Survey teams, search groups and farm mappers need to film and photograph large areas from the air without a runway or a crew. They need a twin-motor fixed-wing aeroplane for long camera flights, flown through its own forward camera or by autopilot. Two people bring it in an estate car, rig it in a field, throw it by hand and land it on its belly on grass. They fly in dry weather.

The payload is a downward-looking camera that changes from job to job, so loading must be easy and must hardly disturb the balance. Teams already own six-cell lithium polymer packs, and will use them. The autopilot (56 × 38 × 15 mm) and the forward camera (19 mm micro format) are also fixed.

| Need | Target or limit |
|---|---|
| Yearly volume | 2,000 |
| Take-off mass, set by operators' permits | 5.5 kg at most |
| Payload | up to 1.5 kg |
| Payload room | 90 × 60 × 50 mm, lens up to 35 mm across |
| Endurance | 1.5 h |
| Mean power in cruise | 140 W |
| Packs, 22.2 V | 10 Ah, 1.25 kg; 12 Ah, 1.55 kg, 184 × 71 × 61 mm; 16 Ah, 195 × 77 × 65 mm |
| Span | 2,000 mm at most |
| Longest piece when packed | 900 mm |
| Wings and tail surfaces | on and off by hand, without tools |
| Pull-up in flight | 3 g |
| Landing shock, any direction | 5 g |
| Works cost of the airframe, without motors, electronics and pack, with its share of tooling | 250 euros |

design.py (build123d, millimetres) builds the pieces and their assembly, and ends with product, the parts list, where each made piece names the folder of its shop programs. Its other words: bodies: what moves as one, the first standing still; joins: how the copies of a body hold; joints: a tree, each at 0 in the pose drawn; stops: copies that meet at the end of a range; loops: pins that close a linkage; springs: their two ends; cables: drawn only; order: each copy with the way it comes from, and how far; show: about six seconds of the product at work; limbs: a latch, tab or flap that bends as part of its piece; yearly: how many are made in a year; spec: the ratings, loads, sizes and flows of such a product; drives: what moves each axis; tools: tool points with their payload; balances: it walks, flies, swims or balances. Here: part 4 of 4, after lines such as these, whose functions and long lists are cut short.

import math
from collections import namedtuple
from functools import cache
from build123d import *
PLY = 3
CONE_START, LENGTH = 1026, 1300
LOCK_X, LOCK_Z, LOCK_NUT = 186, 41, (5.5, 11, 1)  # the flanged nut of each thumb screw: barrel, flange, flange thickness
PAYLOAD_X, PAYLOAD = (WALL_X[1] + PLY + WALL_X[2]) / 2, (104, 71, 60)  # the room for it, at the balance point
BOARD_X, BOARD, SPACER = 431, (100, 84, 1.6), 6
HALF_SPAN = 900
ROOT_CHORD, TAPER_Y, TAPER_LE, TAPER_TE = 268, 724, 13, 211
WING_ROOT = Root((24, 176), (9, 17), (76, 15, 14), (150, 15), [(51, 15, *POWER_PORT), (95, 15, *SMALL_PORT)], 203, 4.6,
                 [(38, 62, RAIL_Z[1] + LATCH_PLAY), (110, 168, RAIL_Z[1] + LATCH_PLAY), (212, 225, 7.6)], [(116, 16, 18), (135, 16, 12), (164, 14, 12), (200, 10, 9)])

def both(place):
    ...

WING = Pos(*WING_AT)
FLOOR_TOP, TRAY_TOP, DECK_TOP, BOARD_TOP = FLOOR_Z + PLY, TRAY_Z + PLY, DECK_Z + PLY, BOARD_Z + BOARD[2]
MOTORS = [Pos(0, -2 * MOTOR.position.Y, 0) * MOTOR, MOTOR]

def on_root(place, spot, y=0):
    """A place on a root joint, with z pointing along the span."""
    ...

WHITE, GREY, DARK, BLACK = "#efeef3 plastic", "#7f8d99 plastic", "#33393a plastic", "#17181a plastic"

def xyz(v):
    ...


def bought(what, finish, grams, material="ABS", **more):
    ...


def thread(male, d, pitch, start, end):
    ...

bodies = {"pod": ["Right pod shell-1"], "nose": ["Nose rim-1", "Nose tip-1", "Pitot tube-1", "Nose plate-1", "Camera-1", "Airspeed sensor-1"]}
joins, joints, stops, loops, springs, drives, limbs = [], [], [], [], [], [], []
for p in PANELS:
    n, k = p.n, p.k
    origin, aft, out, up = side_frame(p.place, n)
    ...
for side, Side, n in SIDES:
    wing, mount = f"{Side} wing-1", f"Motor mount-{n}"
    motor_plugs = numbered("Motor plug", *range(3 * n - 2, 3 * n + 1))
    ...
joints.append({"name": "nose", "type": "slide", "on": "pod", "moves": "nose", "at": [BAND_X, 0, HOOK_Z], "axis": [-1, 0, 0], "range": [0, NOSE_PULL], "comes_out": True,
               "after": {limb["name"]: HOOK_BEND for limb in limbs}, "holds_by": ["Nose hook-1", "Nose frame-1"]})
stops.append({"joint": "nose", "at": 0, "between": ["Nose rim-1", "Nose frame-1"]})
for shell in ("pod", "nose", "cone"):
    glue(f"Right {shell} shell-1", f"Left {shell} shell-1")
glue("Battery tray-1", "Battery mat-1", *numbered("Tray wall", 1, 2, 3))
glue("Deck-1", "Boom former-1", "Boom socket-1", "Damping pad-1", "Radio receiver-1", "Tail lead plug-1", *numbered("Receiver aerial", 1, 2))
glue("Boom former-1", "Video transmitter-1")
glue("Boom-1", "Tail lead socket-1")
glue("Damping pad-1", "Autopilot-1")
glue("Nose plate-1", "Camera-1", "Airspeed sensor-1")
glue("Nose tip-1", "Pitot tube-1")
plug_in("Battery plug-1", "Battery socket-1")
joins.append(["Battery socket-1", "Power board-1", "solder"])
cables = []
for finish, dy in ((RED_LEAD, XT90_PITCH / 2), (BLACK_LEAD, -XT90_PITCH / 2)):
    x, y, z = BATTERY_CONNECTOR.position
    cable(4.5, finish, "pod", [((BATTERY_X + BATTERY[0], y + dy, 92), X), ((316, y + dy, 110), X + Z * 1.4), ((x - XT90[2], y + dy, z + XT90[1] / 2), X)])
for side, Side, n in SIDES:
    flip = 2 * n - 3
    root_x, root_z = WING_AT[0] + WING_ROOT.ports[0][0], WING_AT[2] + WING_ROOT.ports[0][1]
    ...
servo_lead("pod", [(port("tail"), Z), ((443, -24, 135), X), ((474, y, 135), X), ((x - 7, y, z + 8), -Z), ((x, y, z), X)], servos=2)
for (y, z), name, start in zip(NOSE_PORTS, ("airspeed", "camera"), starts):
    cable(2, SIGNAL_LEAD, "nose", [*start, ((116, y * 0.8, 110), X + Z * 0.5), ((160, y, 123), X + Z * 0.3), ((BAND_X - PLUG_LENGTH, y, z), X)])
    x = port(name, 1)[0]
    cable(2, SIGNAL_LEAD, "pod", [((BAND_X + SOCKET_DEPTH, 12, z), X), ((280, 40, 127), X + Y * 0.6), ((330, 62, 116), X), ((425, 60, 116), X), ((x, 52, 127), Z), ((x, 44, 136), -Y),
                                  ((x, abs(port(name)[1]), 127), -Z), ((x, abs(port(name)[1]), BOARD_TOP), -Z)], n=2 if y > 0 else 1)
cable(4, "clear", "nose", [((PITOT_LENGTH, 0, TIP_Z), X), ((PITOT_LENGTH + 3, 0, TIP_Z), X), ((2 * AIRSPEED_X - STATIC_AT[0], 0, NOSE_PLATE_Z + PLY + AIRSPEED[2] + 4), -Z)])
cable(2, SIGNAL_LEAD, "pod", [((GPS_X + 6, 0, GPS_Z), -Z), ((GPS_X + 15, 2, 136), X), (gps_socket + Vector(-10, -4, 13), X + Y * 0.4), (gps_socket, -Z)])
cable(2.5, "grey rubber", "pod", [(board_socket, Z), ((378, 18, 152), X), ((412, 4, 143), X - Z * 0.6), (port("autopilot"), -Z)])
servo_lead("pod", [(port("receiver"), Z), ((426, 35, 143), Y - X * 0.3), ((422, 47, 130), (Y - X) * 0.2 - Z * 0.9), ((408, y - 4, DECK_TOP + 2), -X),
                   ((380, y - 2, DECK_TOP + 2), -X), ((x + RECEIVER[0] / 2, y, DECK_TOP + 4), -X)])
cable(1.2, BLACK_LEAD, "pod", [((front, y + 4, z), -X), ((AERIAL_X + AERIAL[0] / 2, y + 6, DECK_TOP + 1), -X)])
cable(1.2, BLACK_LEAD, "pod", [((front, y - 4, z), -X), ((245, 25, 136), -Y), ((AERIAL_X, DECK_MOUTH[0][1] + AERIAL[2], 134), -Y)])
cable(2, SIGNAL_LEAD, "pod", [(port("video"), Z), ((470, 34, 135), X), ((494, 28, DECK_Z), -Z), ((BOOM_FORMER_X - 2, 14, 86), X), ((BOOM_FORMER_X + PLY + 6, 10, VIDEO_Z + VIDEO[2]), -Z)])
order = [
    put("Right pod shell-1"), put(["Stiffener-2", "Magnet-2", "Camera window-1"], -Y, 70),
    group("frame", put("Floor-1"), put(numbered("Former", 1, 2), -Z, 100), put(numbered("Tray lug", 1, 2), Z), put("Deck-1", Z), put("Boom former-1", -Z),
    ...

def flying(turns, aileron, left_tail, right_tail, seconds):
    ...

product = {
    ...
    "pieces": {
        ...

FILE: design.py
        "Thumb screw": bought("knurled thumb screw M4 x 7, head 12", "zinc steel", 3.7, "free-cutting steel 11SMnPb30", threads=[thread(True, 4, 0.7, (0, 0, 0), (0, 0, -2 * PLY - 1))]),

        "Tray nut": bought("flanged nut for wood M4, barrel 5.5 x 3", "zinc steel", 0.9, "mild steel S235", threads=[thread(False, 4, 0.7, (0, 0, -LOCK_NUT[2]), (0, 0, PLY))]),
        "Battery mat": bought("self-adhesive silicone anti-slip mat 150 x 60 x 1", "black rubber", 10, "silicone"),
        "Battery plug": bought("XT90 connector, female battery half, 90 A", "yellow plastic", 8, "PA6"),
        "Battery socket": bought("XT90PW connector, male angled board half, 90 A", "yellow plastic", 9, "PA6"),
        "Wing lead plug": bought("XT60 connector, lead half, 60 A", "yellow plastic", 3.5, "PA6"),
        "Wing lead socket": bought("XT60 connector, upright board half, 60 A", "yellow plastic", 3, "PA6"),
        "Motor plug": bought("bullet plug 3.5 with its sleeve, 40 A", BLACK, 0.8, "brass C360"),
        "Tail lead plug": bought("connector plug, 6 contacts at 2 mm, 3 A", BLACK, 1.1, "PA6"),
        "Tail lead socket": bought("keyed round connector socket for a 20 tube, 6 floating contacts at 2 mm, 3 A", BLACK, 3.5, "PA6"),
        "Power socket": bought("wing connector socket, 2 x 40 A and 2 signal contacts", "yellow plastic", 4, "PA6"),
        "Power plug": bought("wing connector plug, 2 x 40 A and 2 signal contacts", "yellow plastic", 4, "PA6"),
        "Controller socket": bought("in-line connector socket with sprung sleeves, 2 x 40 A and 2 signal contacts", "yellow plastic", 4, "PA6"),
        "Signal socket": bought("connector socket, 4 floating contacts at 2 mm, 3 A", BLACK, 0.8, "PA6"),
        "Signal plug": bought("connector plug, 4 contacts at 2 mm, 3 A", BLACK, 0.8, "PA6"),
        "Servo socket": bought("servo connector socket, 3 contacts at 2.54 mm, 3 A", BLACK, 0.4, "PA6"),
        "Servo plug": bought("servo connector plug, 3 contacts at 2.54 mm, 3 A", BLACK, 0.4, "PA6"),
        "Autopilot": bought("autopilot with gyros, accelerometers and barometer, 5 V 1.5 W", "#b9bcc0 plastic", 38),
        "GPS module": bought("GPS and compass module 5 V 0.3 W", "#c9a27a plastic", 12),
        "Radio receiver": bought("radio receiver 2.4 GHz, 8 channels, 5 V 0.3 W", BLACK, 8),
        "Receiver aerial": bought("printed 2.4 GHz aerial on a coaxial lead", BLACK, 0.8, "FR4"),
        "Video transmitter": bought("video transmitter 5.8 GHz with finned heat sink and dipole, 12 V 3 W", "#a02020 plastic", 22, "aluminium 6061-T6"),
        "Camera": bought("FPV camera, 19 mm micro format, 12 V 1 W", BLACK, 9),
        "Airspeed sensor": bought("differential pressure airspeed sensor 5 V 0.02 W", DARK, 4),
        "Pitot tube": bought("pitot tube 4 x 46", "aluminium 6061-T6", 2, "aluminium 6061-T6"),
        "Static port": bought("tube 3 x 1.5, cut to 12", "aluminium 6061-T6", 0.2, "aluminium 6061-T6"),
        "Standoff": bought("hexagon standoff M3 x 6, male and female", "brass C360", 1.4, "brass C360",
                           threads=[thread(True, 3, 0.5, (0, 0, 0), (0, 0, -6)), thread(False, 3, 0.5, (0, 0, SPACER), (0, 0, SPACER - 4.5))]),
        "Cross mount": bought("cross mount for a 19 x 25 motor face, 44 hole circle", BLACK, 4.3, "aluminium 6061-T6"),
        "Boom bush": bought("spacer tube 5 x 3.2 x 19.9, with rounded ends", "aluminium 6061-T6", 0.6, "aluminium 6061-T6"),
        "Magnet": {"bought": "MAGNET 8x3"},
        "Insert": {"bought": "INSERT M3x6"},
        "Board screw": {"bought": "ISO4762 M3x5"},
        "Motor screw": {"bought": "ISO10642 M3x6"},
        "Mount screw": {"bought": "ISO4762 M3x8"},
        "Boom screw": {"bought": "ISO4762 M3x30"},
        "Clamp screw": {"bought": "ISO4762 M4x12"},
        "Hook screw": {"bought": "ISO10642 M3x10"},
        "Hook nut": {"bought": "ISO4032 M3"},
        "Lock nut": {"bought": "ISO4032 M2"},
        "Standoff nut": {"bought": "ISO4032 M3"},
        "Boom nut": {"bought": "ISO10511 M3"},
        "Propeller washer": {"bought": "ISO7089 M6"},
        "Propeller nut": {"bought": "ISO7040 M6", "finish": "blackened steel"},
    },
    "bodies": bodies,
    "joins": joins,
    "joints": joints,
    "stops": stops,
    "loops": loops,
    "limbs": limbs,
    "springs": springs,
    "drives": drives,
    # Pack and payload share the 5.5 kg take-off limit: the whole 1.5 kg flies with a 10 Ah pack of 1.25 kg, and 1.2 kg with the 12 Ah one that is drawn
    "tools": [{"on": "Battery tray-1", "at": [PAYLOAD_X, 0, TRAY_TOP + PAYLOAD[2] / 2], "payload_kg": 1.5}],
    "balances": True,
    "cables": cables,
    "order": order,
    "show": [flying(2, 0, 0, 0, 0.8), flying(6, 0, -26, -26, 1), flying(10, 22, -8, -8, 1), flying(15, -22, 18, 18, 1.3), flying(19, 0, -20, 20, 1), flying(23, 0, 0, 0, 1)],
    "spec": {"size": [LENGTH, 2 * HALF_SPAN, None], "grams": 4250, "volts": 22.2, "watts": 140, "run_hours": 1.5,
             "loads": [load for n in (1, 2) for load in (
                 {"on": f"Wing spar-{n}", "newtons": 86, "way": [0, 0, 1], "at": xyz(both(on_root(WING, WING_ROOT.tube, 0.45 * TAPER_Y))[n - 1].position)},
                 {"on": f"Motor stator-{n}", "newtons": 18, "way": [-1, 0, 0], "at": xyz(MOTORS[n - 1].position)})]},
}
